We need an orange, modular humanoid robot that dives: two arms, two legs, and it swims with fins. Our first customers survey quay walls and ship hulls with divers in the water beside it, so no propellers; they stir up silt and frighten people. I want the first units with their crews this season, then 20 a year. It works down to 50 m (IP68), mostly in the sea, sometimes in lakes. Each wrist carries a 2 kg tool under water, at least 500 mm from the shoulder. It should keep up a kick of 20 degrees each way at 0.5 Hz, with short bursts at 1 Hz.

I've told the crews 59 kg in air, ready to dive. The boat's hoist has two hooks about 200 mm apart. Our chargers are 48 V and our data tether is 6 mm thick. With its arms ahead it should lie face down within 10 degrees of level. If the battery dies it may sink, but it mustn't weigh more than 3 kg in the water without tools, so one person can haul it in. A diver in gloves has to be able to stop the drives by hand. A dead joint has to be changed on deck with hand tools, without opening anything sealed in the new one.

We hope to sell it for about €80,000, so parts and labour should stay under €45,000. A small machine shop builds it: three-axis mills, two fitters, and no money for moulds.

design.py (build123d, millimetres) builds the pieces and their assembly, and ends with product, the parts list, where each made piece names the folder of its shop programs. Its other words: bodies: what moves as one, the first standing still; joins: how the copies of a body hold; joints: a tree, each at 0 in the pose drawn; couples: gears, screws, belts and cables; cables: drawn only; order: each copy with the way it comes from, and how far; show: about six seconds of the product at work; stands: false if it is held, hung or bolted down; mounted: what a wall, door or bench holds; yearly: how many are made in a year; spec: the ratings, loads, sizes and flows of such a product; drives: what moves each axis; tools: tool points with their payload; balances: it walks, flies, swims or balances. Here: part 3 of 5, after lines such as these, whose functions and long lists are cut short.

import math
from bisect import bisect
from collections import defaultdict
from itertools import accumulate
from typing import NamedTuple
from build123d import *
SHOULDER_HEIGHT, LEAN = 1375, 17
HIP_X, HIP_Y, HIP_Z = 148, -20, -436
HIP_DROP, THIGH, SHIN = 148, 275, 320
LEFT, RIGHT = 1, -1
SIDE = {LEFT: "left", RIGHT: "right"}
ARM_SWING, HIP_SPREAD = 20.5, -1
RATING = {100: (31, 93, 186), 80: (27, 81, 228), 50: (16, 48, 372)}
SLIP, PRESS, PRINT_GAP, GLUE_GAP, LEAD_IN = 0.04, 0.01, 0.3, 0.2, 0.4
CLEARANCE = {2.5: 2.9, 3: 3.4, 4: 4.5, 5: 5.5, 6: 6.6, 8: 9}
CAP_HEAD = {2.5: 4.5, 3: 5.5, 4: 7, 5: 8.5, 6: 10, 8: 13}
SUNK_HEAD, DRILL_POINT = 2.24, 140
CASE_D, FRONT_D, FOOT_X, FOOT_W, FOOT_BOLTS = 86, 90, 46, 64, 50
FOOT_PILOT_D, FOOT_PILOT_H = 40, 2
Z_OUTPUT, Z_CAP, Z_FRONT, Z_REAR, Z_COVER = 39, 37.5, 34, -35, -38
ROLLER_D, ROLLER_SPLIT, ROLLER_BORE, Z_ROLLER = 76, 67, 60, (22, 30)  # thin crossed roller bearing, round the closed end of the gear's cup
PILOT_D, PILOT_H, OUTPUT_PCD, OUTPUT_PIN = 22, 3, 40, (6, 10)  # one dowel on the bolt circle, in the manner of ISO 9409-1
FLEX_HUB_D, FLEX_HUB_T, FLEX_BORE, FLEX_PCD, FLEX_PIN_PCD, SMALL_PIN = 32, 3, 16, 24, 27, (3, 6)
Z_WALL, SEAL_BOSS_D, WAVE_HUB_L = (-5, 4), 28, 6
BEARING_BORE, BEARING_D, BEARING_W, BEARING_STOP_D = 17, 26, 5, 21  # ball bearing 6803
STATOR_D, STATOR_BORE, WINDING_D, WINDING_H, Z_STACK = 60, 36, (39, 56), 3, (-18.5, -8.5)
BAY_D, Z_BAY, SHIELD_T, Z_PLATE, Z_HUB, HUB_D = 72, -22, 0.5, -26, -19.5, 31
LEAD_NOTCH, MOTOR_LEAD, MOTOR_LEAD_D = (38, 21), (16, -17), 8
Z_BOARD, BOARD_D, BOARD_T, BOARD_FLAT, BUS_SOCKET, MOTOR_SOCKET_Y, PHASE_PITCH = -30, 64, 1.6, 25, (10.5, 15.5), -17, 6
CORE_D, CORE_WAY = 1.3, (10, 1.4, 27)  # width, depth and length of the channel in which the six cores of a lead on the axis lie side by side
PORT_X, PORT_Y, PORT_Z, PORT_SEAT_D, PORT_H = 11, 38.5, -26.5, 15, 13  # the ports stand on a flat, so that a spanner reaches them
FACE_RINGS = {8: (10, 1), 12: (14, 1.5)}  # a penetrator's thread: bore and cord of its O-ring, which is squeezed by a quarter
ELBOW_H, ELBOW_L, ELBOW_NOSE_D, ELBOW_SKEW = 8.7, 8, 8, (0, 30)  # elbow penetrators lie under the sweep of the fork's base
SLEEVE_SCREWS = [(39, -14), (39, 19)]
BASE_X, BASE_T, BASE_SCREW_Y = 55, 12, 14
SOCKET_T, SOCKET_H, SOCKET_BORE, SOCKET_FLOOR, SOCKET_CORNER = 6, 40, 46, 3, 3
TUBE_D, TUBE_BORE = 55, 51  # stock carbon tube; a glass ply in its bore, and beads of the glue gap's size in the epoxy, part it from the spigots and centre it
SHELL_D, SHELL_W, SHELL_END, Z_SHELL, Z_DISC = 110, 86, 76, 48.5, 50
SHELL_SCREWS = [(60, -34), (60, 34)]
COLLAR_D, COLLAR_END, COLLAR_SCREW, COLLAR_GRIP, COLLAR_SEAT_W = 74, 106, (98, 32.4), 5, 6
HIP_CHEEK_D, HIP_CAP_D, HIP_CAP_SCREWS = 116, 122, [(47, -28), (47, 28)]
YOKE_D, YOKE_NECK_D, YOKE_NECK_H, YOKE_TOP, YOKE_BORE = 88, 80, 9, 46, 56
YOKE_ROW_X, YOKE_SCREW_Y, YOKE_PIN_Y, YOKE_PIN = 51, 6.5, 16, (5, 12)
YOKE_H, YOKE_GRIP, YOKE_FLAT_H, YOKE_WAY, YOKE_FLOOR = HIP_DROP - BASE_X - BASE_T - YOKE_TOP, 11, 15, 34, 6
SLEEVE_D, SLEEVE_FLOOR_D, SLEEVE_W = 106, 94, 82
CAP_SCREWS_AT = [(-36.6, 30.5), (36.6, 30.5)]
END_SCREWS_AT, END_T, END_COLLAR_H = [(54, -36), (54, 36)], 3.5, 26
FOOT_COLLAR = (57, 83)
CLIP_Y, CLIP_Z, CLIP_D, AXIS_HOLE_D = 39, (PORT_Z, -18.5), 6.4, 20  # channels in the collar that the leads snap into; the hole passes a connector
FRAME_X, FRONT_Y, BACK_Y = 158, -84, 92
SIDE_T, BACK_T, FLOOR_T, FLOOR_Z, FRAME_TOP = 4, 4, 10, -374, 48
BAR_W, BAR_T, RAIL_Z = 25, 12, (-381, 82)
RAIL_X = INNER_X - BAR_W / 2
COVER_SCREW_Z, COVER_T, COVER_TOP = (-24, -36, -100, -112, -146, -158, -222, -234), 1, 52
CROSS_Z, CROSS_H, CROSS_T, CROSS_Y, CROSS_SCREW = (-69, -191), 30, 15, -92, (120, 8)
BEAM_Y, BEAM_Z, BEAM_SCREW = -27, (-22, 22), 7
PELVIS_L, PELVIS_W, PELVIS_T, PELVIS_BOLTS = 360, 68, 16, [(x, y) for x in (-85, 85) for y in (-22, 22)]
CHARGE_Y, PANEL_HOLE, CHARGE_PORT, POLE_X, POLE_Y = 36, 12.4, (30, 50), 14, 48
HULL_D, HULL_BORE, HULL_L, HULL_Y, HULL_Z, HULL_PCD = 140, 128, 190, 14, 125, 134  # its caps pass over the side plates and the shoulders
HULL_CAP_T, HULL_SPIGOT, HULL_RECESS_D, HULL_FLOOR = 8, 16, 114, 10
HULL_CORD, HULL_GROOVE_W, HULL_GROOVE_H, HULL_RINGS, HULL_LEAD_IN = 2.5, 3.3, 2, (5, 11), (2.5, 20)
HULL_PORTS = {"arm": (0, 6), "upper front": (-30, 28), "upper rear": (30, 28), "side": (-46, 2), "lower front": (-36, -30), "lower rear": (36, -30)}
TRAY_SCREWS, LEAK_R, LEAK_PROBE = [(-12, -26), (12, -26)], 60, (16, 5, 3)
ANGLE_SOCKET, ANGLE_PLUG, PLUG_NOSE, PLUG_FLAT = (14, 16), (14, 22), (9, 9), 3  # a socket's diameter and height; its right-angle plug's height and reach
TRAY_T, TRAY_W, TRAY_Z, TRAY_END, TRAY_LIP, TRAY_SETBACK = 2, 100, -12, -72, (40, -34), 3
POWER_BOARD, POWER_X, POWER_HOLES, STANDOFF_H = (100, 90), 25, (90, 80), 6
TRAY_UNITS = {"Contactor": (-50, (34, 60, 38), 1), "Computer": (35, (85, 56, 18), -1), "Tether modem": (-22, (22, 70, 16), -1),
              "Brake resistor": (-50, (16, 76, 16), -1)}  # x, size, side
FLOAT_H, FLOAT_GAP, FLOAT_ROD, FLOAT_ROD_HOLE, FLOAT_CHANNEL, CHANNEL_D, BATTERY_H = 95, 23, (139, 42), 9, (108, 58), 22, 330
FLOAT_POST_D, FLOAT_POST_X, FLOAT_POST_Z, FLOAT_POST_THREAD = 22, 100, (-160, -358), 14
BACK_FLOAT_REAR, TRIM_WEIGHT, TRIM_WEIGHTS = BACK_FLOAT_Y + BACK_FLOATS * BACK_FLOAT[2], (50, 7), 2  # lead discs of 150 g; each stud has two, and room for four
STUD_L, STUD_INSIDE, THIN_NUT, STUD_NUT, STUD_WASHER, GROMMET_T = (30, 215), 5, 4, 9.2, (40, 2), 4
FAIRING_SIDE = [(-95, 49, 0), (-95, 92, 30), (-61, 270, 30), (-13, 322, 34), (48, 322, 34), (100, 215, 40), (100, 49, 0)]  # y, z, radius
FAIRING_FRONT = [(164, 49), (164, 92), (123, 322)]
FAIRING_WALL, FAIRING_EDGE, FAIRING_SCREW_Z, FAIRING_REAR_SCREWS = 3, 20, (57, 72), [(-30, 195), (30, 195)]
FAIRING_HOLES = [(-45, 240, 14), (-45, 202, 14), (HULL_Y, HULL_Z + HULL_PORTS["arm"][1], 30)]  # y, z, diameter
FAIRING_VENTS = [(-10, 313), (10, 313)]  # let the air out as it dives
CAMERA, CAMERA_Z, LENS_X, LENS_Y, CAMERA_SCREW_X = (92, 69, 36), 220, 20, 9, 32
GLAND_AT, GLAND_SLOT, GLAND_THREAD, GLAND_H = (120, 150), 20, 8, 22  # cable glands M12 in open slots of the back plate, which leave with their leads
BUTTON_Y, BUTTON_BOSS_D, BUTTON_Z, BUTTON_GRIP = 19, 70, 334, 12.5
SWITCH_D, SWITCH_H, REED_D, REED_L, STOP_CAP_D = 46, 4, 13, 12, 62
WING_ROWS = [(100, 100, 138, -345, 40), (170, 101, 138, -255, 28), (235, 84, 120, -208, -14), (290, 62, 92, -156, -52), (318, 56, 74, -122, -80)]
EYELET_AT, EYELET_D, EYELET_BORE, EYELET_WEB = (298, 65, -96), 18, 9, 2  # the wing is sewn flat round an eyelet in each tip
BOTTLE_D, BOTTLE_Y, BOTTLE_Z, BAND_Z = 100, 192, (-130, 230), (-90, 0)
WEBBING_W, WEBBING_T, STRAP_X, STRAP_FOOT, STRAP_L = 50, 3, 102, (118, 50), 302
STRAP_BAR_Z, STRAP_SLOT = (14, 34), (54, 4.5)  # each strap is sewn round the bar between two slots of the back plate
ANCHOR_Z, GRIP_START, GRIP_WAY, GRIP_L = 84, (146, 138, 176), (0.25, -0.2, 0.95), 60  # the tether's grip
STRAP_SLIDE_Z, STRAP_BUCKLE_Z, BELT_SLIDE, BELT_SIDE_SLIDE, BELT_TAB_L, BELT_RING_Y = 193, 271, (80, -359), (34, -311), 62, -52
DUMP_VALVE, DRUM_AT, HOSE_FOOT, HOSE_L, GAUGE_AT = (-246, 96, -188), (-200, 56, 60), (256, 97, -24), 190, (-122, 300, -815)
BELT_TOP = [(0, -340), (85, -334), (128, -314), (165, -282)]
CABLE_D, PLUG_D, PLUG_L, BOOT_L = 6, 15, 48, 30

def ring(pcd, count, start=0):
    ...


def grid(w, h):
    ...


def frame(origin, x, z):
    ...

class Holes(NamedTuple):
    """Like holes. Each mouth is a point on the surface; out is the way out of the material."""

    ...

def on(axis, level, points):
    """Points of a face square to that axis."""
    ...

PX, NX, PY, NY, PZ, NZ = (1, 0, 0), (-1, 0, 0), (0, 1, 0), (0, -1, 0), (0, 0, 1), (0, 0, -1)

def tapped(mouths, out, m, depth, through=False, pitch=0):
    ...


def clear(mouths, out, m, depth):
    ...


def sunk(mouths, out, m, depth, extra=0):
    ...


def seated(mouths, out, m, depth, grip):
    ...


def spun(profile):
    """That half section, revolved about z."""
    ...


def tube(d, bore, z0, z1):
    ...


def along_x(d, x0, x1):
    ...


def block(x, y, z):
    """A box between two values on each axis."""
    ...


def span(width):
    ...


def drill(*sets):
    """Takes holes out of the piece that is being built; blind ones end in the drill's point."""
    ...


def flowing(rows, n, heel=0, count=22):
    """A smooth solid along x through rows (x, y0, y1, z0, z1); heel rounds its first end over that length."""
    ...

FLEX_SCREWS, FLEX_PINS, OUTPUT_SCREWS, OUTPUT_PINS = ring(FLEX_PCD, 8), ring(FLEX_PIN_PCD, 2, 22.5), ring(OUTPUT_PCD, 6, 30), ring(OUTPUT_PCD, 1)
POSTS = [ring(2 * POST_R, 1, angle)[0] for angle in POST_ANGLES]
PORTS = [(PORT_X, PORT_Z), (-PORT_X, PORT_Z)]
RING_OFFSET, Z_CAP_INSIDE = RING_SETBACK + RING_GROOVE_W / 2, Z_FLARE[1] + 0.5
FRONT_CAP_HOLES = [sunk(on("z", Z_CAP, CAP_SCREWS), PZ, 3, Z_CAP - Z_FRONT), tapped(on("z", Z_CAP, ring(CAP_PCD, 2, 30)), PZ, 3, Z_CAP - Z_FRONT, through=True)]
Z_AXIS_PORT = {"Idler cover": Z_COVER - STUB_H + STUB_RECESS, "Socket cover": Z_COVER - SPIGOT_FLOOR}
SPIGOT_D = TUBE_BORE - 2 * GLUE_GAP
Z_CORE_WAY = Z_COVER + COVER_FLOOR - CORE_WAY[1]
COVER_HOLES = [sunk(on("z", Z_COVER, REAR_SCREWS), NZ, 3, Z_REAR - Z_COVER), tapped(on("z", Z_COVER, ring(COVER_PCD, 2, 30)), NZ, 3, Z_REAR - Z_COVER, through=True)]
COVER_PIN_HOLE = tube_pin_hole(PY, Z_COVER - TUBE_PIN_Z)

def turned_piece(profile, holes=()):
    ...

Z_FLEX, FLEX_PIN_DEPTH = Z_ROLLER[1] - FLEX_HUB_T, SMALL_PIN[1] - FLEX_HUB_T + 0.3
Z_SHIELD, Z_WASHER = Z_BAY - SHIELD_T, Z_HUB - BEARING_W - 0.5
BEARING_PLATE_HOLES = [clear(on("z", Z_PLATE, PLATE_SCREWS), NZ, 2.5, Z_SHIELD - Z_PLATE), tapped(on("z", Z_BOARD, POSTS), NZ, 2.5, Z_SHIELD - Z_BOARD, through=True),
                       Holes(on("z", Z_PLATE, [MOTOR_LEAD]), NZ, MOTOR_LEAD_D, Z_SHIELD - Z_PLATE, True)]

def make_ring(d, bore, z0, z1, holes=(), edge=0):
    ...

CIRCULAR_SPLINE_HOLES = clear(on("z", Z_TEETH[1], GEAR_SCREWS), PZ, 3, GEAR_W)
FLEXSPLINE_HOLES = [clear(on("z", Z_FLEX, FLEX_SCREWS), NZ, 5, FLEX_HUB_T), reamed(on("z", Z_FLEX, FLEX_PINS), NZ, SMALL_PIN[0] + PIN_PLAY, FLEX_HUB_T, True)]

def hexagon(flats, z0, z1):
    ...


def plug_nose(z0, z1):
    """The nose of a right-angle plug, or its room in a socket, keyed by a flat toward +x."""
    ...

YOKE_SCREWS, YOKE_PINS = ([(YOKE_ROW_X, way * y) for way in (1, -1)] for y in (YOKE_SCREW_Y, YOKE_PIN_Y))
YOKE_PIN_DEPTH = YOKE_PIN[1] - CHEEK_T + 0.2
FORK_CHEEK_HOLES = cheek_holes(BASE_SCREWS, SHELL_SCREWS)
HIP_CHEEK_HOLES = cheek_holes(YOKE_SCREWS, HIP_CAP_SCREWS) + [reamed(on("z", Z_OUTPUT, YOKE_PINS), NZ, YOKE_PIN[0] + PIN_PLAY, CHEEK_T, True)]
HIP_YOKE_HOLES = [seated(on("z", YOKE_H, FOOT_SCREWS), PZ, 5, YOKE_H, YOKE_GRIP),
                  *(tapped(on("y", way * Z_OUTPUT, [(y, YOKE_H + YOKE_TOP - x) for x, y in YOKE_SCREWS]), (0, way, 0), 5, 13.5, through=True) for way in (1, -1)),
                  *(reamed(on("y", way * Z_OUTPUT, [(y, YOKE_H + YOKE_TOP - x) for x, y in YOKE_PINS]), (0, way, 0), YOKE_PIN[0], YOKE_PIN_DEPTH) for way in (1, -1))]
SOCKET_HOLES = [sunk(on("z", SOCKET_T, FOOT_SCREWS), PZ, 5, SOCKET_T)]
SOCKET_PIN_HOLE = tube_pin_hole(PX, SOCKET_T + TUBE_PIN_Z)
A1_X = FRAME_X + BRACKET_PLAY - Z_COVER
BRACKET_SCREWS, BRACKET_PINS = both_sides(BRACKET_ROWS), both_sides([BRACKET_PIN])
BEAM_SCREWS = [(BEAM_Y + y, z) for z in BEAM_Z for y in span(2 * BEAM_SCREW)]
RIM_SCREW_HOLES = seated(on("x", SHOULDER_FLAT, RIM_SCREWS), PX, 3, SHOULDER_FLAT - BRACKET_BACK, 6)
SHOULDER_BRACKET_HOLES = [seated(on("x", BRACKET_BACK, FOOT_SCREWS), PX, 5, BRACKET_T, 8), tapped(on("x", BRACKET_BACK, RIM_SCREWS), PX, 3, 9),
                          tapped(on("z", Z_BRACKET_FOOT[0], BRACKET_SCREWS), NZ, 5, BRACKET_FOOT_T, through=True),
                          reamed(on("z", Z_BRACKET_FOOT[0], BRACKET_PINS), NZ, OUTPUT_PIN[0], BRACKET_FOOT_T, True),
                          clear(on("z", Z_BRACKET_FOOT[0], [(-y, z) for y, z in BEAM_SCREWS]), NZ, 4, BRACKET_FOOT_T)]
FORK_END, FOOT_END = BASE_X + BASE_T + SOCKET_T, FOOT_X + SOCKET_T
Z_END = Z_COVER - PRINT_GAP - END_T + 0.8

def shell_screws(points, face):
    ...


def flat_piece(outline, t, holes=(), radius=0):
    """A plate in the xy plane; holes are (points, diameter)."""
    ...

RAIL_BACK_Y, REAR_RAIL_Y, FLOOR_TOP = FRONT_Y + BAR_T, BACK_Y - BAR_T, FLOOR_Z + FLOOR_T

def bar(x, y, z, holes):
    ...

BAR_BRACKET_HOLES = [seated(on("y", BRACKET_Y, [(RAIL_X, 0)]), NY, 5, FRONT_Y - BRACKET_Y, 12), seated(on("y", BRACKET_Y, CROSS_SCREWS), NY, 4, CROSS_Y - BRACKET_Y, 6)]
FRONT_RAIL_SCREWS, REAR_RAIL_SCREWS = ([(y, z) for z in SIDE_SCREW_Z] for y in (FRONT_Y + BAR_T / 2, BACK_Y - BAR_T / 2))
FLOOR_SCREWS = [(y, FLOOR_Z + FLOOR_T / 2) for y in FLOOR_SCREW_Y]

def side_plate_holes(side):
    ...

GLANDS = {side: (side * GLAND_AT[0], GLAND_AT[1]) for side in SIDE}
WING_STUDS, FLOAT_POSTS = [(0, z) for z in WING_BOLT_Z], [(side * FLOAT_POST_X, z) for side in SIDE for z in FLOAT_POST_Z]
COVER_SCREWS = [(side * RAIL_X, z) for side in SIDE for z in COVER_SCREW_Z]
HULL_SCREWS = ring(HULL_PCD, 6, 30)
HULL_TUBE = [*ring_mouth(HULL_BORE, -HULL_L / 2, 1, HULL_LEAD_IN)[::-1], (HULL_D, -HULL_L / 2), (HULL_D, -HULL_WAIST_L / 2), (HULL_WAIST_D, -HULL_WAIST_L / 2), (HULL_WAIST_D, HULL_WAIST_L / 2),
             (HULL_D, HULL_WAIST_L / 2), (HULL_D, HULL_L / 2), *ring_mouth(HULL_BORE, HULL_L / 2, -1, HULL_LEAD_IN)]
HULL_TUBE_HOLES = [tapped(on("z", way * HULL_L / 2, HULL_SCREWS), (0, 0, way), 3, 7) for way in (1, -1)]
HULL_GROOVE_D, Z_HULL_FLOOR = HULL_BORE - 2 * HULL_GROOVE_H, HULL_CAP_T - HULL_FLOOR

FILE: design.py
HULL_CAP = [(0, HULL_CAP_T), (HULL_D, HULL_CAP_T, LEAD_IN), (HULL_D, 0), (HULL_BORE - 0.1, 0),
            *[(d, -z + way * HULL_GROOVE_W / 2) for z in HULL_RINGS for d, way in ((HULL_BORE - 0.1, 1), (HULL_GROOVE_D, 1), (HULL_GROOVE_D, -1), (HULL_BORE - 0.1, -1))],
            (HULL_BORE - 0.1, -HULL_SPIGOT, 0.8), (HULL_RECESS_D, -HULL_SPIGOT), (HULL_RECESS_D, Z_HULL_FLOOR), (0, Z_HULL_FLOOR)]

HULL_CAP_HOLES = [clear(on("z", HULL_CAP_T, HULL_SCREWS), PZ, 3, HULL_CAP_T),
                  tapped(on("z", HULL_CAP_T, HULL_PORTS.values()), PZ, 12, HULL_FLOOR, through=True, pitch=1.5),
                  tapped(on("z", Z_HULL_FLOOR, TRAY_SCREWS), NZ, 3, 7),
                  tapped(on("z", HULL_CAP_T, ring(HULL_PCD, 2)), PZ, 3, HULL_CAP_T, through=True)]  # two M3 x 25 in these jack the cap out


def make_hull_tube():
    return turned_piece(HULL_TUBE, HULL_TUBE_HOLES)


def make_hull_cap():
    return turned_piece(HULL_CAP, HULL_CAP_HOLES)


TRAY_START = HULL_L / 2 + Z_HULL_FLOOR
POWER_SCREWS = [(POWER_X + x, y) for x, y in grid(*POWER_HOLES)]
UNIT_SCREWS = {name: [(x + way * (size[0] / 2 - 4), way * (size[1] / 2 - 4)) for way in (1, -1)] for name, (x, size, _) in TRAY_UNITS.items()}
UNIT_HOLES = [p for points in UNIT_SCREWS.values() for p in points] + POWER_SCREWS


def make_tray():
    width, bottom = TRAY_LIP
    edge = TRAY_START - 2 * TRAY_T
    with BuildPart() as tray:
        add(block((TRAY_END, edge - TRAY_SETBACK), span(TRAY_W), (TRAY_Z - TRAY_T, TRAY_Z)))
        with BuildSketch(Plane.XZ):
            for t, mode in ((0, Mode.ADD), (TRAY_T, Mode.SUBTRACT)):
                with Locations((TRAY_START - t, TRAY_Z - t)):
                    RectangleRounded(60, 60, 2 * TRAY_T - t, align=Align.MAX, mode=mode)
            with Locations((edge - TRAY_SETBACK, bottom)):
                Rectangle(40, 40, align=Align.MIN, mode=Mode.INTERSECT)
        extrude(amount=width / 2, both=True)
        drill(clear(on("x", TRAY_START, TRAY_SCREWS), PX, 3, TRAY_T), clear(on("z", TRAY_Z, UNIT_HOLES), PZ, 3, TRAY_T))
    return tray.part


def make_power_board():
    return flat_piece(grid(*POWER_BOARD), BOARD_T, [(grid(*POWER_HOLES), 3.2)])


def make_tray_unit(name):
    x, (length, width, height), side = TRAY_UNITS[name]
    face = TRAY_Z - TRAY_T * (side < 0)
    return bar((x - length / 2, x + length / 2), span(width), (face, face + side * height), [Holes(on("z", face, UNIT_SCREWS[name]), (0, 0, -side), 3, 8, True)])


def make_standoff():
    """Hexagon spacer, tapped through."""
    with BuildPart() as spacer:
        with BuildSketch():
            RegularPolygon(2.75, 6, major_radius=False)
            Circle(1.5, mode=Mode.SUBTRACT)
        extrude(amount=STANDOFF_H + 4)
    return spacer.part


def make_leak_probe():
    return bar(span(LEAK_PROBE[0]), span(LEAK_PROBE[1]), (0, LEAK_PROBE[2]), [])


POLES = {"lower front": (POLE_X, POLE_Y), "side": (-POLE_X, POLE_Y)}


def make_battery():
    """A socket for each pole stands on its lid; the one for charging and for the key is sunk in its base."""
    (d, h), (bore, depth) = ANGLE_SOCKET, PLUG_NOSE
    with BuildPart() as pack:
        add(spun([(0, 0), (HULL_D, 0, 2), (HULL_D, BATTERY_H, 2), (0, BATTERY_H)]))
        for x, y in POLES.values():
            seat = frame((x, y - HULL_Y, BATTERY_H), NY, PZ)
            add(tube(d, 0, 0, h).moved(seat))
            add(plug_nose(h - depth - 1, h).moved(seat), mode=Mode.SUBTRACT)
        with Locations((CHARGE_PORT[0], CHARGE_PORT[1] - HULL_Y)):
            add(tube(bore, 0, 0, 12), mode=Mode.SUBTRACT)
    return pack.part


def make_anode():
    return turned_piece([(5.5, 0), (36, 0), (32, 8), (5.5, 8)])


# ================================================================ head
FACE_LEAN = math.degrees(math.atan2(FAIRING_SIDE[2][0] - FAIRING_SIDE[1][0], FAIRING_SIDE[2][1] - FAIRING_SIDE[1][1]))
FACE = Pos(0, FAIRING_SIDE[1][0] + (CAMERA_Z - FAIRING_SIDE[1][1]) * math.tan(math.radians(FACE_LEAN)), CAMERA_Z) * Rot(90 - FACE_LEAN, 0, 0)
CAMERA_SCREWS, BUTTON_SCREWS, WELL_T = [(way * CAMERA_SCREW_X, 0) for way in (1, -1)], [(-18, 0), (18, 0)], 3
FAIRING_SCREWS = [(side * RAIL_X, z) for side in SIDE for z in FAIRING_SCREW_Z]
FAIRING_CEILING = FAIRING_FRONT[-1][1] - FAIRING_WALL
BUTTON_HOLES = seated(on("z", FAIRING_CEILING, [(x, BUTTON_Y) for x, _ in BUTTON_SCREWS]), NZ, 3, BUTTON_Z - FAIRING_CEILING, BUTTON_GRIP)


def fairing_body(inset):
    """The fairing's outer form, or with inset the room inside it."""
    bottom = FAIRING_SIDE[0][1]
    with BuildPart() as form:
        with BuildSketch(Plane.YZ) as side:
            Polygon(*[(y, z - 30 * (z == bottom)) for y, z, _ in reversed(FAIRING_SIDE)], align=None)
            for y, z, r in FAIRING_SIDE[1:-1]:
                fillet(side.vertices().sort_by_distance((y, z, 0))[0], r)
            if inset:
                offset(amount=-inset, kind=Kind.INTERSECTION)
        extrude(amount=200, both=True)
        (x0, _), (x1, z1), (x2, z2) = FAIRING_FRONT
        with BuildSketch(Plane.XZ) as front:
            half = [(x0 - inset, 0), (x1 - inset, z1), (x2 - inset + (x2 - x1) * 0.1, z2 + (z2 - z1) * 0.1)]
            Polygon(*half, *[(-x, z) for x, z in reversed(half)], align=None)
            fillet(front.vertices().group_by(Axis.Y)[1], 60)
        extrude(amount=200, both=True, mode=Mode.INTERSECT)
        split(bisect_by=Plane.XY.offset(bottom - inset))
        flanks = [f for f in form.faces() if abs(f.normal_at().X) > 0.9]
        edges = [e for f in flanks for e in f.edges()]
        fillet([e for e in edges if sum(e.is_same(o) for o in edges) == 1 and e.center().Z > bottom + 0.1], FAIRING_EDGE - inset)
    return form.part


def make_fairing():
    (w, h, depth), top, front, rear = CAMERA, FAIRING_FRONT[-1][1], FAIRING_SIDE[0][0], FAIRING_SIDE[-1][0]
    with BuildPart() as fairing:
        add(fairing_body(0))
        add(fairing_body(FAIRING_WALL), mode=Mode.SUBTRACT)
        add(spun([(0, top - 2), (BUTTON_BOSS_D, top - 2), (BUTTON_BOSS_D, BUTTON_Z, 2), (0, BUTTON_Z)]).moved(Pos(0, BUTTON_Y)))
        with BuildSketch(Plane(FACE).offset(-1)):
            RectangleRounded(w + 3 + 2 * WELL_T, h + 3 + 2 * WELL_T, 9 + WELL_T)
        extrude(amount=1 - depth - WELL_T)
        with BuildSketch(Plane(FACE).offset(1)):
            RectangleRounded(w + 3, h + 3, 9)
        extrude(amount=-1 - depth, mode=Mode.SUBTRACT)
        add([tube(d, 0, -depth - WELL_T, -depth).moved(FACE * Pos(x, y)) for d, points in ((CLEARANCE[4], CAMERA_SCREWS), (16, [(0, 18)])) for x, y in points],
            mode=Mode.SUBTRACT)
        add([block((side * (RAIL_X - 7), side * (RAIL_X + 7)), (front + 2.5, FRONT_Y), (FAIRING_SIDE[0][1], RAIL_Z[1])) for side in SIDE])
        add([block((x - 7, x + 7), (BACK_Y + BACK_T, rear - 1), (z - 7, z + 7)) for x, z in FAIRING_REAR_SCREWS])
        add([along_x(d, 100, 200).moved(Pos(0, y, z) * Rot(0, 90 - 90 * side, 0)) for y, z, d in FAIRING_HOLES for side in SIDE], mode=Mode.SUBTRACT)
        add(along_x(SLEEVE_D + 4, -200, 200), mode=Mode.SUBTRACT)
        with BuildSketch(Plane.XZ.offset(-rear)):  # open below, so that the fairing lifts off the glands
            with Locations(*[(x, z / 2) for x, z in GLANDS.values()]):
                SlotCenterToCenter(GLAND_AT[1], GLAND_SLOT, rotation=90)
        extrude(amount=FAIRING_WALL + 1, mode=Mode.SUBTRACT)
        drill(seated(on("y", front, FAIRING_SCREWS), NY, 3, FRONT_Y - front, 8), clear(on("y", rear, FAIRING_REAR_SCREWS), PY, 3, 4),
              Holes(on("y", rear, FAIRING_VENTS), PY, 6, 70, True),
              BUTTON_HOLES, Holes([(0, BUTTON_Y, BUTTON_Z)], PZ, 14, 15, True))
    return fairing.part


def make_gland():
    bore = CABLE_D + 0.1
    with BuildPart() as gland:
        add(spun([(0, -GLAND_THREAD), (12, -GLAND_THREAD), (12, 5.5), (16.8, 5.5), (16.8, 16), (12, GLAND_H), (0, GLAND_H)]))
        hexagon(15, 0, 3.5)
        add(tube(bore, 0, -GLAND_THREAD, GLAND_H), mode=Mode.SUBTRACT)
    return gland.part


def make_camera():
    w, h, depth = CAMERA
    with BuildPart() as camera:
        with BuildSketch():
            RectangleRounded(w, h, 8)
        extrude(amount=-depth)
        fillet(camera.edges().group_by(Axis.Z)[-1], 1.5)
        for size, radius, sink in ((35, 9, 1), (29, 7, 3)):
            with BuildSketch():
                with Locations((-LENS_X, LENS_Y), (LENS_X, LENS_Y)):
                    RectangleRounded(size, size + 2, radius)
            extrude(amount=-sink, mode=Mode.SUBTRACT)
        drill(Holes(on("z", -depth, CAMERA_SCREWS), NZ, 4, 9, True))
    return camera.part


def make_camera_window():
    with BuildPart() as window:
        with BuildSketch(Plane.XY.offset(-3)):
            RectangleRounded(28.8, 30.8, 7)
        extrude(amount=1.6)
        add(spun([(0, -1.4), (13, -1.4), (11, -0.6), (0, -0.6)]))
    return window.part


def make_stop_button():
    """A potted reed switch, closed only while the cap's magnet sits on it; no seal moves, so depth cannot work it."""
    return turned_piece([(0, -REED_L), (REED_D, -REED_L), (REED_D, 0), (SWITCH_D, 0), (SWITCH_D, SWITCH_H, 1), (0, SWITCH_H)],
                        [Holes(on("z", 0, BUTTON_SCREWS), NZ, 3, SWITCH_H, True)])


def make_stop_cap():
    """A diver pulls it off by its undercut rim to stop the drives."""
    bore = SWITCH_D + 2 * PRINT_GAP
    return turned_piece([(0, SWITCH_H), (bore, SWITCH_H), (bore, 0), (STOP_CAP_D - 8, 0), (STOP_CAP_D, 3), (STOP_CAP_D, 4), (STOP_CAP_D - 8, 6), (0, 7)])


# ================================================================ diving gear
WING_FRONT = BACK_Y + BACK_T
STRAP_FRAME = {side: Pos(side * STRAP_X, *STRAP_FOOT) * Rot(-LEAN, 0, 0) for side in SIDE}


EYELETS = [frame((side * EYELET_AT[0], *EYELET_AT[1:]), PX, PY) for side in SIDE]


def make_wing():
    rows = [(-x, *rest) for x, *rest in reversed(WING_ROWS)] + WING_ROWS
    with BuildPart() as wing:
        add(flowing(rows, (3, 3), count=31))
        add(block(span(2 * STRAP_X + WEBBING_W), (WING_FRONT, WING_FRONT + 14), (BELT_TOP[0][1], STRAP_BAR_Z[0] - 4)))
        valve = Plane(DUMP_VALVE, z_dir=(-0.5, 0, -0.87)).location  # the dump valve, with its fluted cap
        add(tube(30, 0, 0, 24).moved(valve))
        add([tube(3, 0, 15, 24).moved(valve * Pos(x, y)) for x, y in ring(30, 14)], mode=Mode.SUBTRACT)
        half, seat = EYELET_WEB / 2, EYELET_D + 2
        dimples = spun([(0, -10), (seat + 6, -10), (seat, -half), (EYELET_BORE + 1, -half), (EYELET_BORE + 1, half), (seat, half), (seat + 12, 28), (0, 28)])
        add([dimples.moved(place) for place in EYELETS], mode=Mode.SUBTRACT)
        web, pocket = (THIN_NUT, THIN_NUT + GROMMET_T), STUD_WASHER[0] + 2  # its centre panel is thin round the grommets
        grommet = spun([(0, 0), (17, 0), (17, web[0]), (CLEARANCE[8], web[0]), (CLEARANCE[8], web[1]), (pocket, web[1]), (pocket, 60), (0, 60)])
        add([grommet.moved(frame(at, PX, PY)) for at in on("y", WING_FRONT, WING_STUDS)], mode=Mode.SUBTRACT)
        add([tube(FLOAT_POST_D + 2, 0, 0, 60).moved(frame(at, PX, PY)) for at in on("y", WING_FRONT, FLOAT_POSTS)], mode=Mode.SUBTRACT)
    return wing.part


def make_eyelet():
    half = EYELET_WEB / 2
    return turned_piece([(EYELET_BORE, -half - 1, 0.4), (EYELET_D, -half - 1, 0.6), (EYELET_D, -half), (EYELET_BORE + 1, -half), (EYELET_BORE + 1, half), (EYELET_D, half),
                         (EYELET_D, half + 1, 0.6), (EYELET_BORE, half + 1, 0.4)])


def make_bottle():
    (z0, z1), r = BOTTLE_Z, BOTTLE_D / 2
    with BuildPart() as bottle:
        with BuildSketch(Plane.XZ):
            with BuildLine():
                Polyline((r, z1 - r), (r, z0 + 12), (r - 12, z0), (0, z0), (0, z1), (9, z1), (9, z1 + 20), (16, z1 + 20), (16, z1 - 3))
                RadiusArc((16, z1 - 3), (r, z1 - r), r)
            make_face()
        revolve(axis=Axis.Z)
    return bottle.part


def make_bottle_band():
    with BuildPart() as band:
        with BuildSketch():
            Circle(BOTTLE_D / 2 + 2)
            with Locations((0, WING_ROWS[0][2] - BOTTLE_Y - 0.5)):
                Rectangle(40, 10, align=(Align.CENTER, Align.MIN))
            Circle(BOTTLE_D / 2 - 0.3, mode=Mode.SUBTRACT)
        extrude(amount=WEBBING_W / 2, both=True)
    return band.part


VALVE_Z, DRUM = BOTTLE_Z[1] + 20, frame(DRUM_AT, PZ, (-0.5, -0.866, 0))


def make_valve_unit():
    """Bottle valve and regulator, with the motor-driven fill and vent valve on its arm."""
    with BuildPart() as unit:
        add(spun([(0, -18), (18, -18), (18, 0), (30, 0), (30, 22), (42, 22), (42, 52, 4), (0, 52)]))
        add(Solid.make_cylinder(12, 100, Plane((0, 0, 34), z_dir=(-0.75, 0.62, 0.2))))
        add(block((-180, -62), (46, 76), (40, 80)))
        add(spun([(0, -34), (86, -34, 3), (86, 34, 3), (66, 34), (66, 32), (24, 32), (24, 35), (0, 35)]).moved(DRUM))
        add([tube(6, 0, 32, 35).moved(DRUM * Pos(x, y)) for x, y in ring(50, 8)])
    return unit.part


HOSE = Plane(HOSE_FOOT, z_dir=(-0.62, 0.2, 0.9)).location


def make_corrugated_hose():
    ribs = [(d, z + k) for z in range(24, HOSE_L - 24, 8) for d, k in ((27, 0), (36, 2), (36, 5), (27, 7))]
    return turned_piece([(20, 0), (30, 0), (30, 23), *ribs, (30, HOSE_L - 20), (30, HOSE_L, 3), (0, HOSE_L), (0, HOSE_L - 20), (20, HOSE_L - 20)])


def make_strap_loop():
    """The tail of a lifting strap, threaded through two slots of the back plate and sewn round the bar between them."""
    (low, high), (y, z), t = STRAP_BAR_Z, STRAP_FOOT, WEBBING_T
    with BuildPart() as loop:
        with BuildSketch(Plane.YZ):
            with Locations((BACK_Y + BACK_T / 2, (low + high) / 2)):
                RectangleRounded(BACK_T + 2 * t, high - low + 2 * t, t)
            Polygon((WING_FRONT + 1, high - 4), (y + t, z - 3), (y + t, z + 2), (y - 2, z + 2), (WING_FRONT + 1, high + 2), align=None)
            with Locations((BACK_Y + BACK_T / 2, (low + high) / 2)):
                Rectangle(BACK_T, high - low, mode=Mode.SUBTRACT)
        extrude(amount=WEBBING_W / 2, both=True)
        split(bisect_by=Plane(Pos(0, y, z) * Rot(-LEAN, 0, 0)), keep=Keep.BOTTOM)
    return loop.part


def make_lifting_strap(inward):
    """Doubled webbing with an eye for the ring."""
    with BuildPart() as strap:
        add(block(span(WEBBING_W), span(2 * WEBBING_T), (0, STRAP_L)))
        add(along_x(6 + 2 * WEBBING_T, *span(WEBBING_W)).moved(Pos(0, 0, STRAP_L)))
        with BuildSketch(Plane.XZ.offset(-WEBBING_T)):  # the padded yoke, on the side toward the spine
            Polygon((-inward * 20, STRAP_L - 10), (inward * 25, STRAP_L - 10), (inward * 62, STRAP_L - 70), (inward * 62, 120), (-inward * 20, 90), align=None)
        extrude(amount=2 * WEBBING_T, dir=NY)
        add(along_x(6, *span(WEBBING_W)).moved(Pos(0, 0, STRAP_L)), mode=Mode.SUBTRACT)
    return strap.part


GRIP = Plane(GRIP_START, z_dir=GRIP_WAY).location


def make_tether_grip():
    """A woven wire sleeve that tightens on the tether as it is pulled, with a wire tail and an eye that is screwed to the back plate."""
    eye, end = Vector(GLAND_AT[0], WING_FRONT, ANCHOR_Z), Vector(GRIP_START) + Vector(GRIP_WAY) * 6 + Vector(4.5, 0, 0)
    root = eye + Vector(4, 2.5, 7)
    with BuildPart() as grip:
        add([tube(14, 6.4, 0, 2).moved(frame(eye, PX, PY)), tube(5, 0, 0, 4.5).moved(frame(eye + Vector(4, 0, 7), PX, PY))])
        add(Solid.make_cylinder(1.5, (end - root).length, Plane(root, z_dir=end - root)))
        add(spun([(0, 0), (12, 0), (12, 12), (8.5, 18), (8.5, GRIP_L), (0, GRIP_L)]).moved(GRIP))
        add(tube(CABLE_D + 0.1, 0, -1, GRIP_L).moved(GRIP), mode=Mode.SUBTRACT)
    return grip.part


def make_d_ring():
    """For 50 mm webbing, of 6 mm wire; its straight bar lies along x."""
    half = WEBBING_W / 2 + 7
    with BuildPart() as piece:
        with BuildLine(Plane.XZ) as path:
            FilletPolyline((-half, 6), (-half, 0), (half, 0), (half, 6), radius=5)
            ThreePointArc((half, 6), (0, 6 + half), (-half, 6))
        with BuildSketch(Plane(path.line @ 0, z_dir=path.line % 0)):
            Circle(3)
        sweep(path=path.line)
    return piece.part


def make_slide():
    """A three-bar slide for 50 mm webbing, lying in the xy plane."""
    with BuildPart() as slide:
        with BuildSketch():
            RectangleRounded(42, WEBBING_W + 12, 5)
            with GridLocations(18, 1, 2, 1):
                RectangleRounded(11, WEBBING_W + 2, 2, mode=Mode.SUBTRACT)
        extrude(amount=3)
    return slide.part


def make_strap_buckle():
    """A keeper for the inflator hose, with a slot and a round eye, lying in the xy plane."""
    with BuildPart() as buckle:
        with BuildSketch():
            RectangleRounded(WEBBING_W, 18, 4)
            with Locations((14, 12)):
                Circle(11)
                Circle(7.5, mode=Mode.SUBTRACT)
            with Locations((0, -3)):
                SlotOverall(WEBBING_W - 10, 4, mode=Mode.SUBTRACT)
        extrude(amount=3)
    return buckle.part


BELT_Y = FRONT_Y - WEBBING_T


def make_belt():
    top = [(-x, z) for x, z in reversed(BELT_TOP[1:])] + BELT_TOP
    with BuildPart() as belt:
        with BuildSketch(Plane.XY.offset(FLOOR_Z - 40)):
            for t, mode in ((WEBBING_T, Mode.ADD), (0, Mode.SUBTRACT)):
                with Locations((0, (FRONT_Y + WING_FRONT) / 2)):
                    RectangleRounded(2 * (FRAME_X + 1 + t), WING_FRONT - FRONT_Y + 2 * t, 1 + t, mode=mode)
            with Locations((0, WING_FRONT)):
                Rectangle(2 * STRAP_X + WEBBING_W, 20, mode=Mode.SUBTRACT)
        extrude(amount=160)
        with BuildSketch(Plane.XZ):
            with BuildLine():
                Spline(*top)
                Spline(*[(x, z - WEBBING_W) for x, z in top])
                for x, z in (top[0], top[-1]):
                    Line((x, z), (x, z - WEBBING_W))
            make_face()
        extrude(amount=120, both=True, mode=Mode.INTERSECT)
    return belt.part


def make_belt_tab():
    """The loop of webbing at the belt's middle, with an eye for its ring."""
    with BuildPart() as tab:
        add(block(span(WEBBING_W), (-WEBBING_T, 0), (0, BELT_TAB_L)))
        add(along_x(6 + 2 * WEBBING_T, *span(WEBBING_W)).moved(Pos(0, -3 - WEBBING_T, 0)))
        add(along_x(6, *span(WEBBING_W)).moved(Pos(0, -3 - WEBBING_T, 0)), mode=Mode.SUBTRACT)
    return tab.part


def make_gauge():
    with BuildPart() as gauge:
        add(spun([(0, -20), (9.2, -20), (9.2, 0), (13, 0), (13, -26), (17, -26), (17, -44), (12, -44), (12, -72), (0, -72)]))
        add(spun([(0, -11), (54, -11, 3), (54, 11, 3), (0, 11)]).moved(Pos(0, 0, -94) * Rot(90, 0, 0)))
    return gauge.part


def make_connector(nose):
    """Half of a push-pull connector from its mating face at z = 0; nose is how far a plug enters its socket, negative for the socket."""
    bore = CABLE_D + 0.1
    tip = [(bore, -nose), (11, -nose), (11, 0)]
    grip = [(PLUG_D + 2, 0, 0.5), (PLUG_D + 2, 9), (PLUG_D, 10), (PLUG_D, 14), (PLUG_D + 1.5, 15), (PLUG_D + 1.5, 21), (PLUG_D, 22), (PLUG_D, 35),
            (PLUG_D - 2, 35), (PLUG_D - 2, 37), (PLUG_D - 1, 37)]
    return turned_piece([*tip, *grip, (PLUG_D - 1, PLUG_L, 1), (bore, PLUG_L)])


def make_blanking_plug():
    """It shuts a limb's spare socket, and holds the resistor that ends the CAN bus."""
    return turned_piece([(0, -12), (11, -12), (11, 0), (PLUG_D, 0), (PLUG_D, 6, 1), (0, 6)])


def make_boot():
    return turned_piece([(CABLE_D + 0.1, PLUG_L), (12.5, PLUG_L), (12, PLUG_L + 10), (8, PLUG_L + BOOT_L), (CABLE_D + 0.1, PLUG_L + BOOT_L)])


def make_screw(kind, m, length):
    """A socket screw: its head stands on z = 0, a countersunk one is flush with it."""
    tip, key = [(m, -length, 0.12 * m), (0, -length)], {2.5: 2, 3: 2.5, 4: 3, 5: 4, 6: 5, 8: 6, 2.9: 2}[m]
    head, top = {"ISO4762": ([(CAP_HEAD.get(m), m, 0.1 * m), (CAP_HEAD.get(m), 0), (m, 0)], m), "ISO10642": ([(SUNK_HEAD * m, 0), (m, (1 - SUNK_HEAD) * m / 2)], 0),
                 "ISO7380": ([(1.05 * m, 0.55 * m), (1.7 * m, 0.25 * m), (1.9 * m, 0.08 * m), (1.9 * m, 0), (m, 0)], 0.55 * m),
                 "TAPPING": ([(4, 2.2), (5.6, 1.2), (5.6, 0), (m, 0)], 2.2)}[kind]
    with BuildPart() as screw:
        add(spun([(0, top), *head, *tip]))
        with BuildSketch(Plane.XY.offset(top)):
            RegularPolygon((key if kind == "ISO4762" else 0.63 * m) / 2, 6, major_radius=False)
        extrude(amount=-0.4 * m, mode=Mode.SUBTRACT)
    return screw.part


def make_nut(m, flats, height, collar=0):
    """collar is the height over a nylon insert."""
    with BuildPart() as nut:
        hexagon(flats, 0, height)
        if collar:
            add(spun([(0, height), (0.94 * flats, height), (0.8 * flats, collar), (0, collar)]))
        add(tube(m, 0, 0, max(height, collar)), mode=Mode.SUBTRACT)
    return nut.part


def make_trim_weight():
    return make_ring(TRIM_WEIGHT[0], CLEARANCE[8], 0, TRIM_WEIGHT[1], edge=0.5)


# ================================================================ where each copy goes, and in which order
places, bodies, joins = defaultdict(list), defaultdict(list, torso=[]), []
joints, couples, drives, tools, cables = [], [], [], [], []
SCREW_NAMES = {"ISO4762": "Cap screw", "ISO10642": "Sunk screw", "ISO7380": "Button screw", "TAPPING": "Tapping screw"}
screw_sizes = {}


def point(base, local=(0, 0, 0)):
    return [round(v, 4) for v in (base * Pos(*local)).position]


def way(base, local):
    return [round(v, 6) for v in ((base * Pos(*local)).position - base.position).normalized()]


class Bench:
    """The steps of one sub-assembly. Places and directions are given in the frame base; copies go to the rigid body named."""

    def __init__(self, name, body, base, steps=None):
        self.name, self.body, self.base, self.steps = name, body, base, [] if steps is None else steps

    def at(self, base=None, body=None):
        return Bench(self.name, body or self.body, base or self.base, self.steps)

    def copies(self, piece, *where, body=None):
        names = []
        for place in where or [Pos()]:
            places[piece].append(self.base * place)
            names.append(f"{piece}-{len(places[piece])}")
        bodies[body or self.body] += names
        return names

    def step(self, names, come=None, travel=0, path=(), **words):
        if path:
            words["path"] = [[round(Vector(move).length * v, 4) for v in way(self.base, move)] for move in path]
        self.steps.append({"put": names, **({"from": way(self.base, come), "travel": travel} if come else {}), **words})

    def put(self, piece, come=None, travel=0, *where, body=None, join=None, **words):
        names = self.copies(piece, *where, body=body)
        self.step(names, come, travel, **words)
        joins.extend([name, *join] for name in names if join)
        return names[0]

    def take(self, group, come=None, travel=0, **words):
        self.steps.append({"group": group.name, "steps": group.steps})
        self.step(["@" + group.name], come, travel, **words)

    def screws(self, kind, m, length, holes, sink=None, travel=0):
        """Screws through those holes, each down on its seat."""
        piece = f"{SCREW_NAMES[kind]} {'M' * (kind != 'TAPPING')}{m}x{length}"
        screw_sizes[piece] = kind, m, length
        sink = (holes.seat[1] if holes.seat else 0) if sink is None else sink
        return self.put(piece, holes.out, travel or round(length + sink + 6),
                        *[Plane(Vector(mouth) - Vector(holes.out) * sink, z_dir=holes.out).location for mouth in holes.mouths])


FLIP, TURN = Rot(180, 0, 0), Rot(0, 0, 180)


class Module(NamedTuple):
    """leads says how each of its two leads leaves it: "straight" from a port; "low", from an elbow and through the collar's clip; or on the "axis", through the idler."""

    bench: Bench
    hand: int
    leads: tuple

    def outlet(self, k):
        """The stations of a lead that leaves a penetrator, 0 nearer the foot. Low leads and those on the axis stay out of the fork's sweep over its whole range."""
        base, seat = self.bench.base, self.bench.base * port_seat(k, self.hand, self.leads[k])
        stations = [(seat, (0, 0, PORT_H), PZ)]
        if self.leads[k] == "low":
            beside = [(PORT_X + ELBOW_L, PORT_Y + ELBOW_H)] * k
            stations = [(seat, (x, 0, ELBOW_H), PX) for x in (0, ELBOW_L)]
            stations += [(base, (x, self.hand * y, CLIP_Z[k]), PX) for x, y in (*beside, (FOOT_X, CLIP_Y), (FOOT_COLLAR[0], CLIP_Y))]
        return [(self.bench.body, point(place, at), way(place, along)) for place, at, along in stations]

    def inlet(self, k):
        return [into(station) for station in reversed(self.outlet(k))]


def port_seat(k, hand, kind="straight", cover="Idler cover"):
    skew = math.radians(ELBOW_SKEW[k] * (kind == "low"))
    if kind == "axis":
        return frame((0, 0, Z_AXIS_PORT[cover]), PX, NZ)
    return frame((PORTS[k][0], hand * PORT_Y, PORT_Z), (math.cos(skew), 0, math.sin(skew)), (0, hand, 0))


def face_rings(bench, piece, m, come, seats, travel=10):
    bench.put(piece, come, travel, *[seat * Pos(0, 0, 0.375 * FACE_RINGS[m][1]) for seat in seats])


def fitting(bench, piece, seat, travel=12):
    """A module's penetrator or plug, on its face ring."""
    port = bench.at(bench.base * seat)
    face_rings(port, "Port O ring", 8, PZ, [Pos()], travel)
    port.put(piece, PZ, travel)


def dowel(size):
    return "Dowel pin {}x{}".format(*size)

def module(name, case, base, hand, ratio, output, output_base, sense, limits, drawn, cover="Idler cover", reverse=False, leads=("straight", "straight")):
    """A joint module with its joint and drive. The housing belongs to the body case, the flange to output; reverse if the housing is the one that moves."""
    rotor, bench = f"{name} rotor", Bench(f"{name} module", case, base)
    inside = bench.at(base * (Pos() if hand == LEFT else TURN))
    housing = bench.put("Housing " + SIDE[hand])

    # The gear goes together in its maker's order: circular spline, flexspline, and last the wave generator, which is turned as it enters.
    bench.put(f"Circular spline i{ratio}", PZ, 35)
    bench.screws("ISO4762", 3, 12, CIRCULAR_SPLINE_HOLES)
    out = Bench(f"{name} output", output, output_base)
    flange = out.put("Output flange")
    out.put(dowel(OUTPUT_PIN), PZ, 12, *[Pos(x, y, Z_OUTPUT - OUTPUT_PIN[1] / 2) for x, y in OUTPUT_PINS], join=(flange, "press"))
    out.put("Stepped pin", NZ, 22, *[Pos(x, y, Z_ROLLER[1] + FLEX_PIN_DEPTH) * FLIP for x, y in FLEX_PINS], join=(flange, "press"))
    roller = out.copies("Output bearing inner") + bench.copies("Output bearing outer")
    out.step(roller, NZ, 20)
    out.put("Bearing nut", NZ, 10)
    cup = out.put(f"Flexspline i{ratio}", NZ, 20)
    out.screws("ISO4762", 5, 8, FLEXSPLINE_HOLES[0], travel=40)
    spindle = out.put("Encoder spindle", NZ, 40, join=(flange, "glue"))
    bench.take(out, PZ, 70)
    front_cap = Bench(f"{name} front cap", case, base)
    cap = front_cap.put("Front cap")
    front_cap.put("Rotary seal", PZ, 10, join=(cap, "snap"))
    front_cap.put("Front O ring", None, 0, Pos(0, 0, Z_FRONT - RING_OFFSET), in_place="opened")  # O-rings are stretched over their spigots
    bench.take(front_cap, PZ, 16)
    bench.screws("ISO10642", 3, 10, FRONT_CAP_HOLES[0])

    # Both bearings are pressed on the bare shaft by their inner rings; their outer rings slide into their seats.
    drive = Bench(f"{name} motor shaft", rotor, base)

    def bearing(z, come):
        rings = drive.copies("Motor bearing inner", Pos(0, 0, z)) + drive.copies("Motor bearing outer", Pos(0, 0, z), body=case)
        drive.step(rings, come, 20)
        joins.append([rings[0], shaft, "press"])

    shaft = drive.put("Motor shaft")
    bearing(Z_WALL[0], PZ)
    magnets = drive.put("Rotor", NZ, 25, join=(shaft, "glue"))
    bearing(Z_HUB - BEARING_W, NZ)
    seat = Bench(f"{name} bearing carrier", case, base)
    carrier = seat.put("Bearing carrier", join=(housing, "glue"))
    seat.put("Grease seal", PZ, 8, join=(carrier, "press"))
    drive.take(seat, PZ, 20)
    cam = drive.put(f"Wave generator i{ratio}", PZ, 15, join=(shaft, "glue"))
    bench.take(drive, NZ, 50)
    motor = [bench.put("Stator", NZ, 35, join=(housing, "glue")), magnets]
    inside.put("Magnet shield", NZ, 20, Pos(0, 0, Z_SHIELD))
    inside.put("Wave washer", NZ, 20)  # it holds the thrust of a back-driven gear, which keeps the encoder's disc off its chip; drawn flat
    inside.put("Bearing plate", NZ, 22)
    inside.put("Lead grommet", NZ, 15, Pos(*MOTOR_LEAD))
    inside.screws("ISO4762", 2.5, 10, BEARING_PLATE_HOLES[0])

    bench.put("Motor encoder ring", NZ, 12, body=rotor, join=(shaft, "glue"))
    bench.put("Output encoder magnet", NZ, 14, body=output, join=(spindle, "glue"))
    for k, kind in enumerate(leads):
        fitting(bench, {"straight": "Module penetrator", "low": "Elbow penetrator", "axis": "Test plug"}[kind], port_seat(k, hand, kind.replace("axis", "straight")))
    inside.put("Driver board", NZ, 10, Pos(0, 0, Z_BOARD) * Rot(0, 180, 0))
    inside.screws("ISO4762", 2.5, 6, clear(on("z", Z_BOARD - BOARD_T, POSTS), NZ, 2.5, BOARD_T))
    rear_cover = Bench(f"{name} rear cover", case, base)
    rear_cover.at(inside.base if cover == "Idler cover" else base).put(cover)  # its channel points to the ports
    rear_cover.put("Rear O ring", None, 0, Pos(0, 0, Z_REAR + RING_OFFSET), in_place="opened")
    fitting(rear_cover, "Axis penetrator" if "axis" in leads else "Test plug", port_seat(0, hand, "axis", cover), SOCKET_H + 6)
    bench.take(rear_cover, NZ, 10)
    bench.screws("ISO10642", 3, 10, COVER_HOLES[0])
    joins.append([roller[0], flange, "press"])

    def lead(d, colour, *stations):
        cable(d, *[(case, point(inside.base, at), way(inside.base, along)) for at, along in stations], finish=f"{colour} plastic")

    z = Z_BOARD - BOARD_T - 1
    for k, kind in enumerate(leads):  # each lead's three twins, plus, minus and CAN, of 1.3 mm cores that are crimped straight into the plug
        x, top = hand * PORTS[k][0], PORT_Y + (ELBOW_H if kind == "low" else PORT_H)
        for n, colour in zip((-1, 0, 1), ("red", "black", "white")):
            pin = math.copysign(BUS_SOCKET[0], x) + 4 * n
            if kind == "axis":  # it bends into the cover's channel, is taped down there, and turns to its socket beyond the board's edge
                lane, bend, low = 2 * CORE_D * n, 3 * CORE_D, Z_CORE_WAY + CORE_D / 2 + 0.1
                start = [((1.4 * n, 0, Z_AXIS_PORT[cover] - PORT_H), PZ), ((1.4 * n, 0, low + 0.5 - bend), PZ), ((1.4 * n, bend, low + 0.5), PY), ((lane, 14, low), PY),
                         ((lane, BOARD_FLAT - 1, low), PY), (((lane + pin) / 2, BOARD_FLAT + 4 + math.copysign(1.2, x) * n, z - 0.8), (math.copysign(0.9, x), 0, 0.4))]
            else:
                start = [((x + 1.4 * n, top, PORT_Z), NY), ((x + 1.4 * n, PORT_Y - 5, PORT_Z), NY), (((x + pin) / 2 + 0.7 * n, BOARD_FLAT + 3.5, Z_BOARD - 0.3), (0, -0.6, -0.8))]
            lead(CORE_D, colour, *start, ((pin, BUS_SOCKET[1] + 4, z), NY))
    for k, colour in zip((-1, 0, 1), ("yellow", "green", "blue")):  # the motor's three phases
        x, y = MOTOR_LEAD[0] + 1.2 * k, MOTOR_LEAD[1] + 1.2 * k
        lead(1.4, colour, ((x, y, Z_STACK[0] - WINDING_H), NZ), ((x, y, Z_BOARD + 1), NZ), ((x - 4 - k, y - 6, z - 1), (-0.8, -0.6, 0)),
             ((PHASE_PITCH * k + 3, MOTOR_SOCKET_Y - 7 + k / 2, z - 0.5), NX), ((PHASE_PITCH * k, MOTOR_SOCKET_Y - 4, z), PY))

    parent, child = (output, case) if reverse else (case, output)
    rated, peak, speed = RATING[ratio]
    joints.append({"name": name, "type": "hinge", "on": parent, "moves": child, "at": point(base), "axis": way(base, (0, 0, sense)),
                   "range": [v - drawn for v in limits]})
    joints.append({"name": rotor, "type": "hinge", "on": case, "moves": rotor, "at": point(base), "axis": way(base, (0, 0, -sense if reverse else sense))})
    couples.append({"follows": rotor, "drive": name, "ratio": -ratio, "between": [cam, cup], "unit": True})
    drives.append({"joint": name, "by": motor, "rated": rated, "peak": peak, "speed": speed, "brake": False})
    return Module(bench, hand, leads)


def cable(d, *stations, finish="black rubber"):
    """A cable through stations (body, point) or (body, point, direction); where none is given it runs on from the station before to the one after."""
    spots = [Vector(s[1]) for s in stations]
    runs = [(b - a).normalized() for a, b in zip(spots, spots[1:])]
    through = [[s[0], list(s[1]), list(s[2]) if len(s) > 2 else [round(v, 4) for v in (runs[max(k - 1, 0)] + runs[min(k, len(runs) - 1)]).normalized()]]
               for k, s in enumerate(stations)]
    cables.append({"d": d, "finish": finish, "through": through})


def into(station):
    return station[0], station[1], [-v for v in station[2]]


def dress(m, kind):
    """Slides a module's sleeve on from the output end."""
    m.bench.put(f"{kind} sleeve {SIDE[m.hand]}", PZ, 100)
    m.bench.screws("ISO7380", 3, 8, clear(on("y", m.hand * (FOOT_W / 2 + 3), SLEEVE_SCREWS), (0, m.hand, 0), 3, 3))


def bolt_socket(bench, x, piece="Tube socket"):
    seat = frame((x, 0, 0), PY, PX)
    name = bench.put(piece, PX, 10, seat)
    bench.at(bench.base * seat).screws("ISO10642", 5, 14, SOCKET_HOLES[0])
    if piece == "Tube socket":
        tube_pin(bench.at(bench.base * seat), name, SOCKET_PIN_HOLE)
    return name


def tube_pin(bench, spigot, hole):
    """The pin that a tube's slot goes over; it ends just under the tube's outside."""
    tip = Plane(hole.mouths[0], z_dir=hole.out).location * Pos(0, 0, (TUBE_D - SPIGOT_D) / 2 - 0.2)
    bench.put(dowel(SMALL_PIN), hole.out, 10, tip * FLIP, join=(spigot, "glue"))


def hinge_foot(m, piece="Tube socket", cover="Tube collar"):
    """Sleeve, socket and collar on a hinge module's foot; gives the socket."""
    dress(m, "Hinge")
    name = bolt_socket(m.bench, FOOT_X, piece)
    m.bench.put(cover, PX, 52)
    m.bench.screws("TAPPING", 2.9, 13, clear(on("x", FOOT_X + 5, CAP_SCREWS_AT), PX, 3, 5))
    return name


def roll_end(m):
    """Sleeve and end collar on a roll module; gives the cover, whose spigot takes the tube."""
    cover = f"Socket cover-{len(places['Socket cover'])}"
    tube_pin(m.bench, cover, COVER_PIN_HOLE)
    dress(m, "Roll")
    m.bench.put("End collar", NZ, 45)
    m.bench.screws("TAPPING", 2.9, 13, clear(on("z", Z_END, END_SCREWS_AT), NZ, 3, END_T))
    return cover


def idler_cheek(fork, name, piece, holes):
    side = Bench(f"{name} idler", fork.body, fork.base * FLIP)
    cheek = side.put(piece)
    side.put("Idler bush", NZ, 10, join=(cheek, "press"))
    fork.take(side, NZ, 22)
    for face in (fork, fork.at(side.base)):
        face.screws("ISO10642", 5, 14, holes[1])


def shells(fork, kind, show, other="plain"):
    """Both halves of a fork's shroud; show is the side, +z or -z, that has the patterned one."""
    faces = [fork.at(fork.base * turn) for turn in ((FLIP, Pos()) if show > 0 else (Pos(), FLIP))]
    for face, piece in zip(faces, (f"{kind} shell {other}", f"{kind} shell")):
        face.put(piece, PZ, 55)
        face.screws("ISO7380", 3, 6, shell_screws(SHELL_SCREWS, Z_SHELL))
    if kind == "Fork":
        faces[1].screws("TAPPING", 2.9, 13, clear(on("z", COLLAR_GRIP, [(COLLAR_SCREW[0], k * COLLAR_SCREW[1]) for k in (1, -1)]), PZ, 3, COLLAR_GRIP))


def limb_fork(fork, name, tube_piece, show, other="plain"):
    """The fork on a hinge module's output, with the tube that follows it; gives the tube."""
    fork.put("Fork cheek", PZ, 10)
    fork.screws("ISO10642", 4, 12, FORK_CHEEK_HOLES[0])
    base = Bench(f"{name} fork base", fork.body, fork.base)
    base.put("Fork base")
    spigot = bolt_socket(base, BASE_X + BASE_T)
    fork.take(base, PX, 25)
    idler_cheek(fork, name, "Fork cheek", FORK_CHEEK_HOLES)
    limb = fork.put(tube_piece, PX, SOCKET_H + 5, frame((FORK_END, 0, 0), PY, PX), join=(spigot, "glue"))
    shells(fork, "Fork", show, other)
    return limb


def dangle(name, body, at, along, swing=5):
    joints.append({"name": name, "type": "ball", "on": body, "moves": name, "at": [round(v, 4) for v in at], "axis": [round(v, 6) for v in along],
                   "range": [-swing, swing], "slack": True})
    return name


def connector(line, body, base, start, end, mated=True, name=None, swing=5, travel=20, path=()):
    """An in-line connector on the line from start toward end, a socket with its plug or with a blanking plug; gives the lead's stations through it."""
    a, b = Vector(point(base, start)), Vector(point(base, end))
    along = (b - a).normalized()
    face = (a + b) / 2 if mated else b
    name = dangle(name or (f"{body} connector" if mated else f"{body} spare socket"), body, face, along, swing)
    for piece, out in [("Cable socket", -along), ("Cable plug", along)][:1 + mated]:
        half = line.at(Plane(face, z_dir=out).location, name)
        names = half.copies(piece) + half.copies("Cable boot")
        if path and piece == "Cable socket":
            line.at(base).step(names, path=path)
        else:
            half.step(names, PZ, travel)
    if not mated:
        line.at(Plane(face, z_dir=along).location, name).put("Blanking plug", PZ, 20)
    reach = PLUG_L + BOOT_L
    return [(name, [round(v, 4) for v in face + along * s], [round(v, 6) for v in along]) for s in (-reach, reach if mated else -12)]


def via(body, base, *points):
    return [(body, point(base, p)) for p in points]


def hop(start, body, end, base, side, hang):
    """The lead from one module to the next, with its connector on body. Its points are given with x outward."""
    near, far, ends, after = ([(side * x, y, z) for x, y, z in points] for points in hang)
    cable(CABLE_D, *start, *via(start[0][0], base, *near), *via(body, base, *far), *connector(line, body, base, *ends, mated=bool(end)), *via(body, base, *after), *end)


def shoulder_seat(side):
    return frame((side * A1_X, 0, 0), NY, (side, 0, 0))


def side_plate(side):
    plate, bracket = Bench(f"{SIDE[side]} side", "torso", TORSO), Bench(f"{SIDE[side]} shoulder bracket", "torso", TORSO * shoulder_seat(side))
    plate.put(f"Side plate {SIDE[side]}")
    name = bracket.put("Shoulder bracket")
    bracket.put(dowel(OUTPUT_PIN), PZ, 12, *[Pos(x, y, FRAME_X - A1_X - OUTPUT_PIN[1]) for x, y in BRACKET_PINS], join=(name, "press"))
    plate.take(bracket, (-side, 0, 0), 85)
    plate.screws("ISO10642", 5, 12, side_plate_holes(side)[1])
    line.take(plate, (side, 0, 0), 20)


def side_screws(side, points, length=10):
    line.screws("ISO10642", 4, length, sunk(on("x", side * FRAME_X, points), (side, 0, 0), 4, SIDE_T))


# ---------------------------------------------------------------- torso
TORSO = Pos(0, 0, SHOULDER_HEIGHT) * Rot(LEAN, 0, 0)
line = Bench("robot", "torso", TORSO)
line.put("Floor plate")
line.put("Front rail", NY, 20, *[Pos(side * RAIL_X) for side in SIDE])
side_plate(LEFT)
side_screws(LEFT, FRONT_RAIL_SCREWS + FLOOR_SCREWS)
side_plate(RIGHT)
side_screws(RIGHT, FRONT_RAIL_SCREWS + FLOOR_SCREWS)
line.put("Belly cover", PZ, 460, frame((0, RAIL_BACK_Y + COVER_T, 0), PX, NY))
line.screws("ISO7380", 3, 12, clear(on("y", RAIL_BACK_Y + COVER_T, COVER_SCREWS), PY, 3, COVER_T), travel=190)
line.put("Shoulder beam", PY, 150, *[Pos(0, BEAM_Y, z) for z in BEAM_Z])
for side in SIDE:
    side_screws(side, BEAM_SCREWS, 20)
for z in CROSS_Z:
    line.put("Cross bar", NY, 20, Pos(0, 0, z))
    for turn in (Pos(), Rot(0, 180, 0)):
        corner = line.at(TORSO * Pos(0, 0, z) * turn)
        corner.put("Bar bracket", NY, 20)
        corner.screws("ISO4762", 5, 20, BAR_BRACKET_HOLES[0])
        corner.screws("ISO4762", 4, 16, BAR_BRACKET_HOLES[1])

ARM, shoulders = TORSO * Rot(-ARM_SWING, 0, 0), {}
for side, word in SIDE.items():
    seat = shoulder_seat(side)
    shoulders[side] = m = module(f"{word} shoulder pitch", "torso", TORSO * seat, -side, 100, f"{word} shoulder", ARM * seat, -side, (-150, 150), ARM_SWING)
    mounted = m._replace(bench=line.at(m.bench.base))
    mounted.bench.take(m.bench, path=[(-FOOT_PILOT_H - 1, 0, 0), (0, 0, 90)])
    mounted.bench.screws("ISO4762", 5, 16, SHOULDER_BRACKET_HOLES[0])
    dress(mounted, "Shoulder")
    mounted.bench.screws("ISO4762", 3, 14, RIM_SCREW_HOLES)

# ---------------------------------------------------------------- pelvis
PELVIS, hips, KICK_FORK = TORSO * Pos(0, HIP_Y, FLOOR_Z - PELVIS_T), {}, {}
pelvis = Bench("pelvis", "torso", PELVIS)
pelvis.put("Pelvis beam")
for side, word in SIDE.items():
    seat = TORSO * frame((side * HIP_X, HIP_Y, HIP_Z), PZ, NY)
    hip_fork = seat * Rot(0, 0, 180 + side * HIP_SPREAD)
    KICK_FORK[side] = hip_fork * frame((HIP_DROP, 0, 0), NX, (0, -side, 0))
    hips[side] = module(f"{word} hip spread", "torso", seat, side, 100, f"{word} hip", hip_fork, side, (-10, 45), HIP_SPREAD)
    fork = hips[side].bench.at(hip_fork, f"{word} hip")
    fork.put("Hip cheek", PZ, 10)
    fork.screws("ISO10642", 4, 12, HIP_CHEEK_HOLES[0])
    yoke = Bench(f"{word} hip yoke", fork.body, KICK_FORK[side])
    yoke.put("Fork base")
    yoke = yoke.at(fork.base * frame((YOKE_TOP + YOKE_H, 0, 0), PY, NX))
    hip_yoke = yoke.put("Hip yoke", PZ, 10)
    yoke.screws("ISO4762", 5, 20, HIP_YOKE_HOLES[0])
    fork.take(yoke, PX, 25)
    idler_cheek(fork, f"{word} hip spread", "Hip cheek", HIP_CHEEK_HOLES)
    for turn in (Pos(), FLIP):
        face = fork.at(fork.base * turn)
        face.put(dowel(YOKE_PIN), PZ, 16, *[Pos(x, y, Z_OUTPUT - YOKE_PIN_DEPTH) for x, y in YOKE_PINS], join=(hip_yoke, "press"))
        face.put("Hip cap", PZ, 8)
        face.screws("ISO7380", 3, 6, shell_screws(HIP_CAP_SCREWS, Z_DISC))
    pelvis.take(hips[side].bench, NZ, 100)
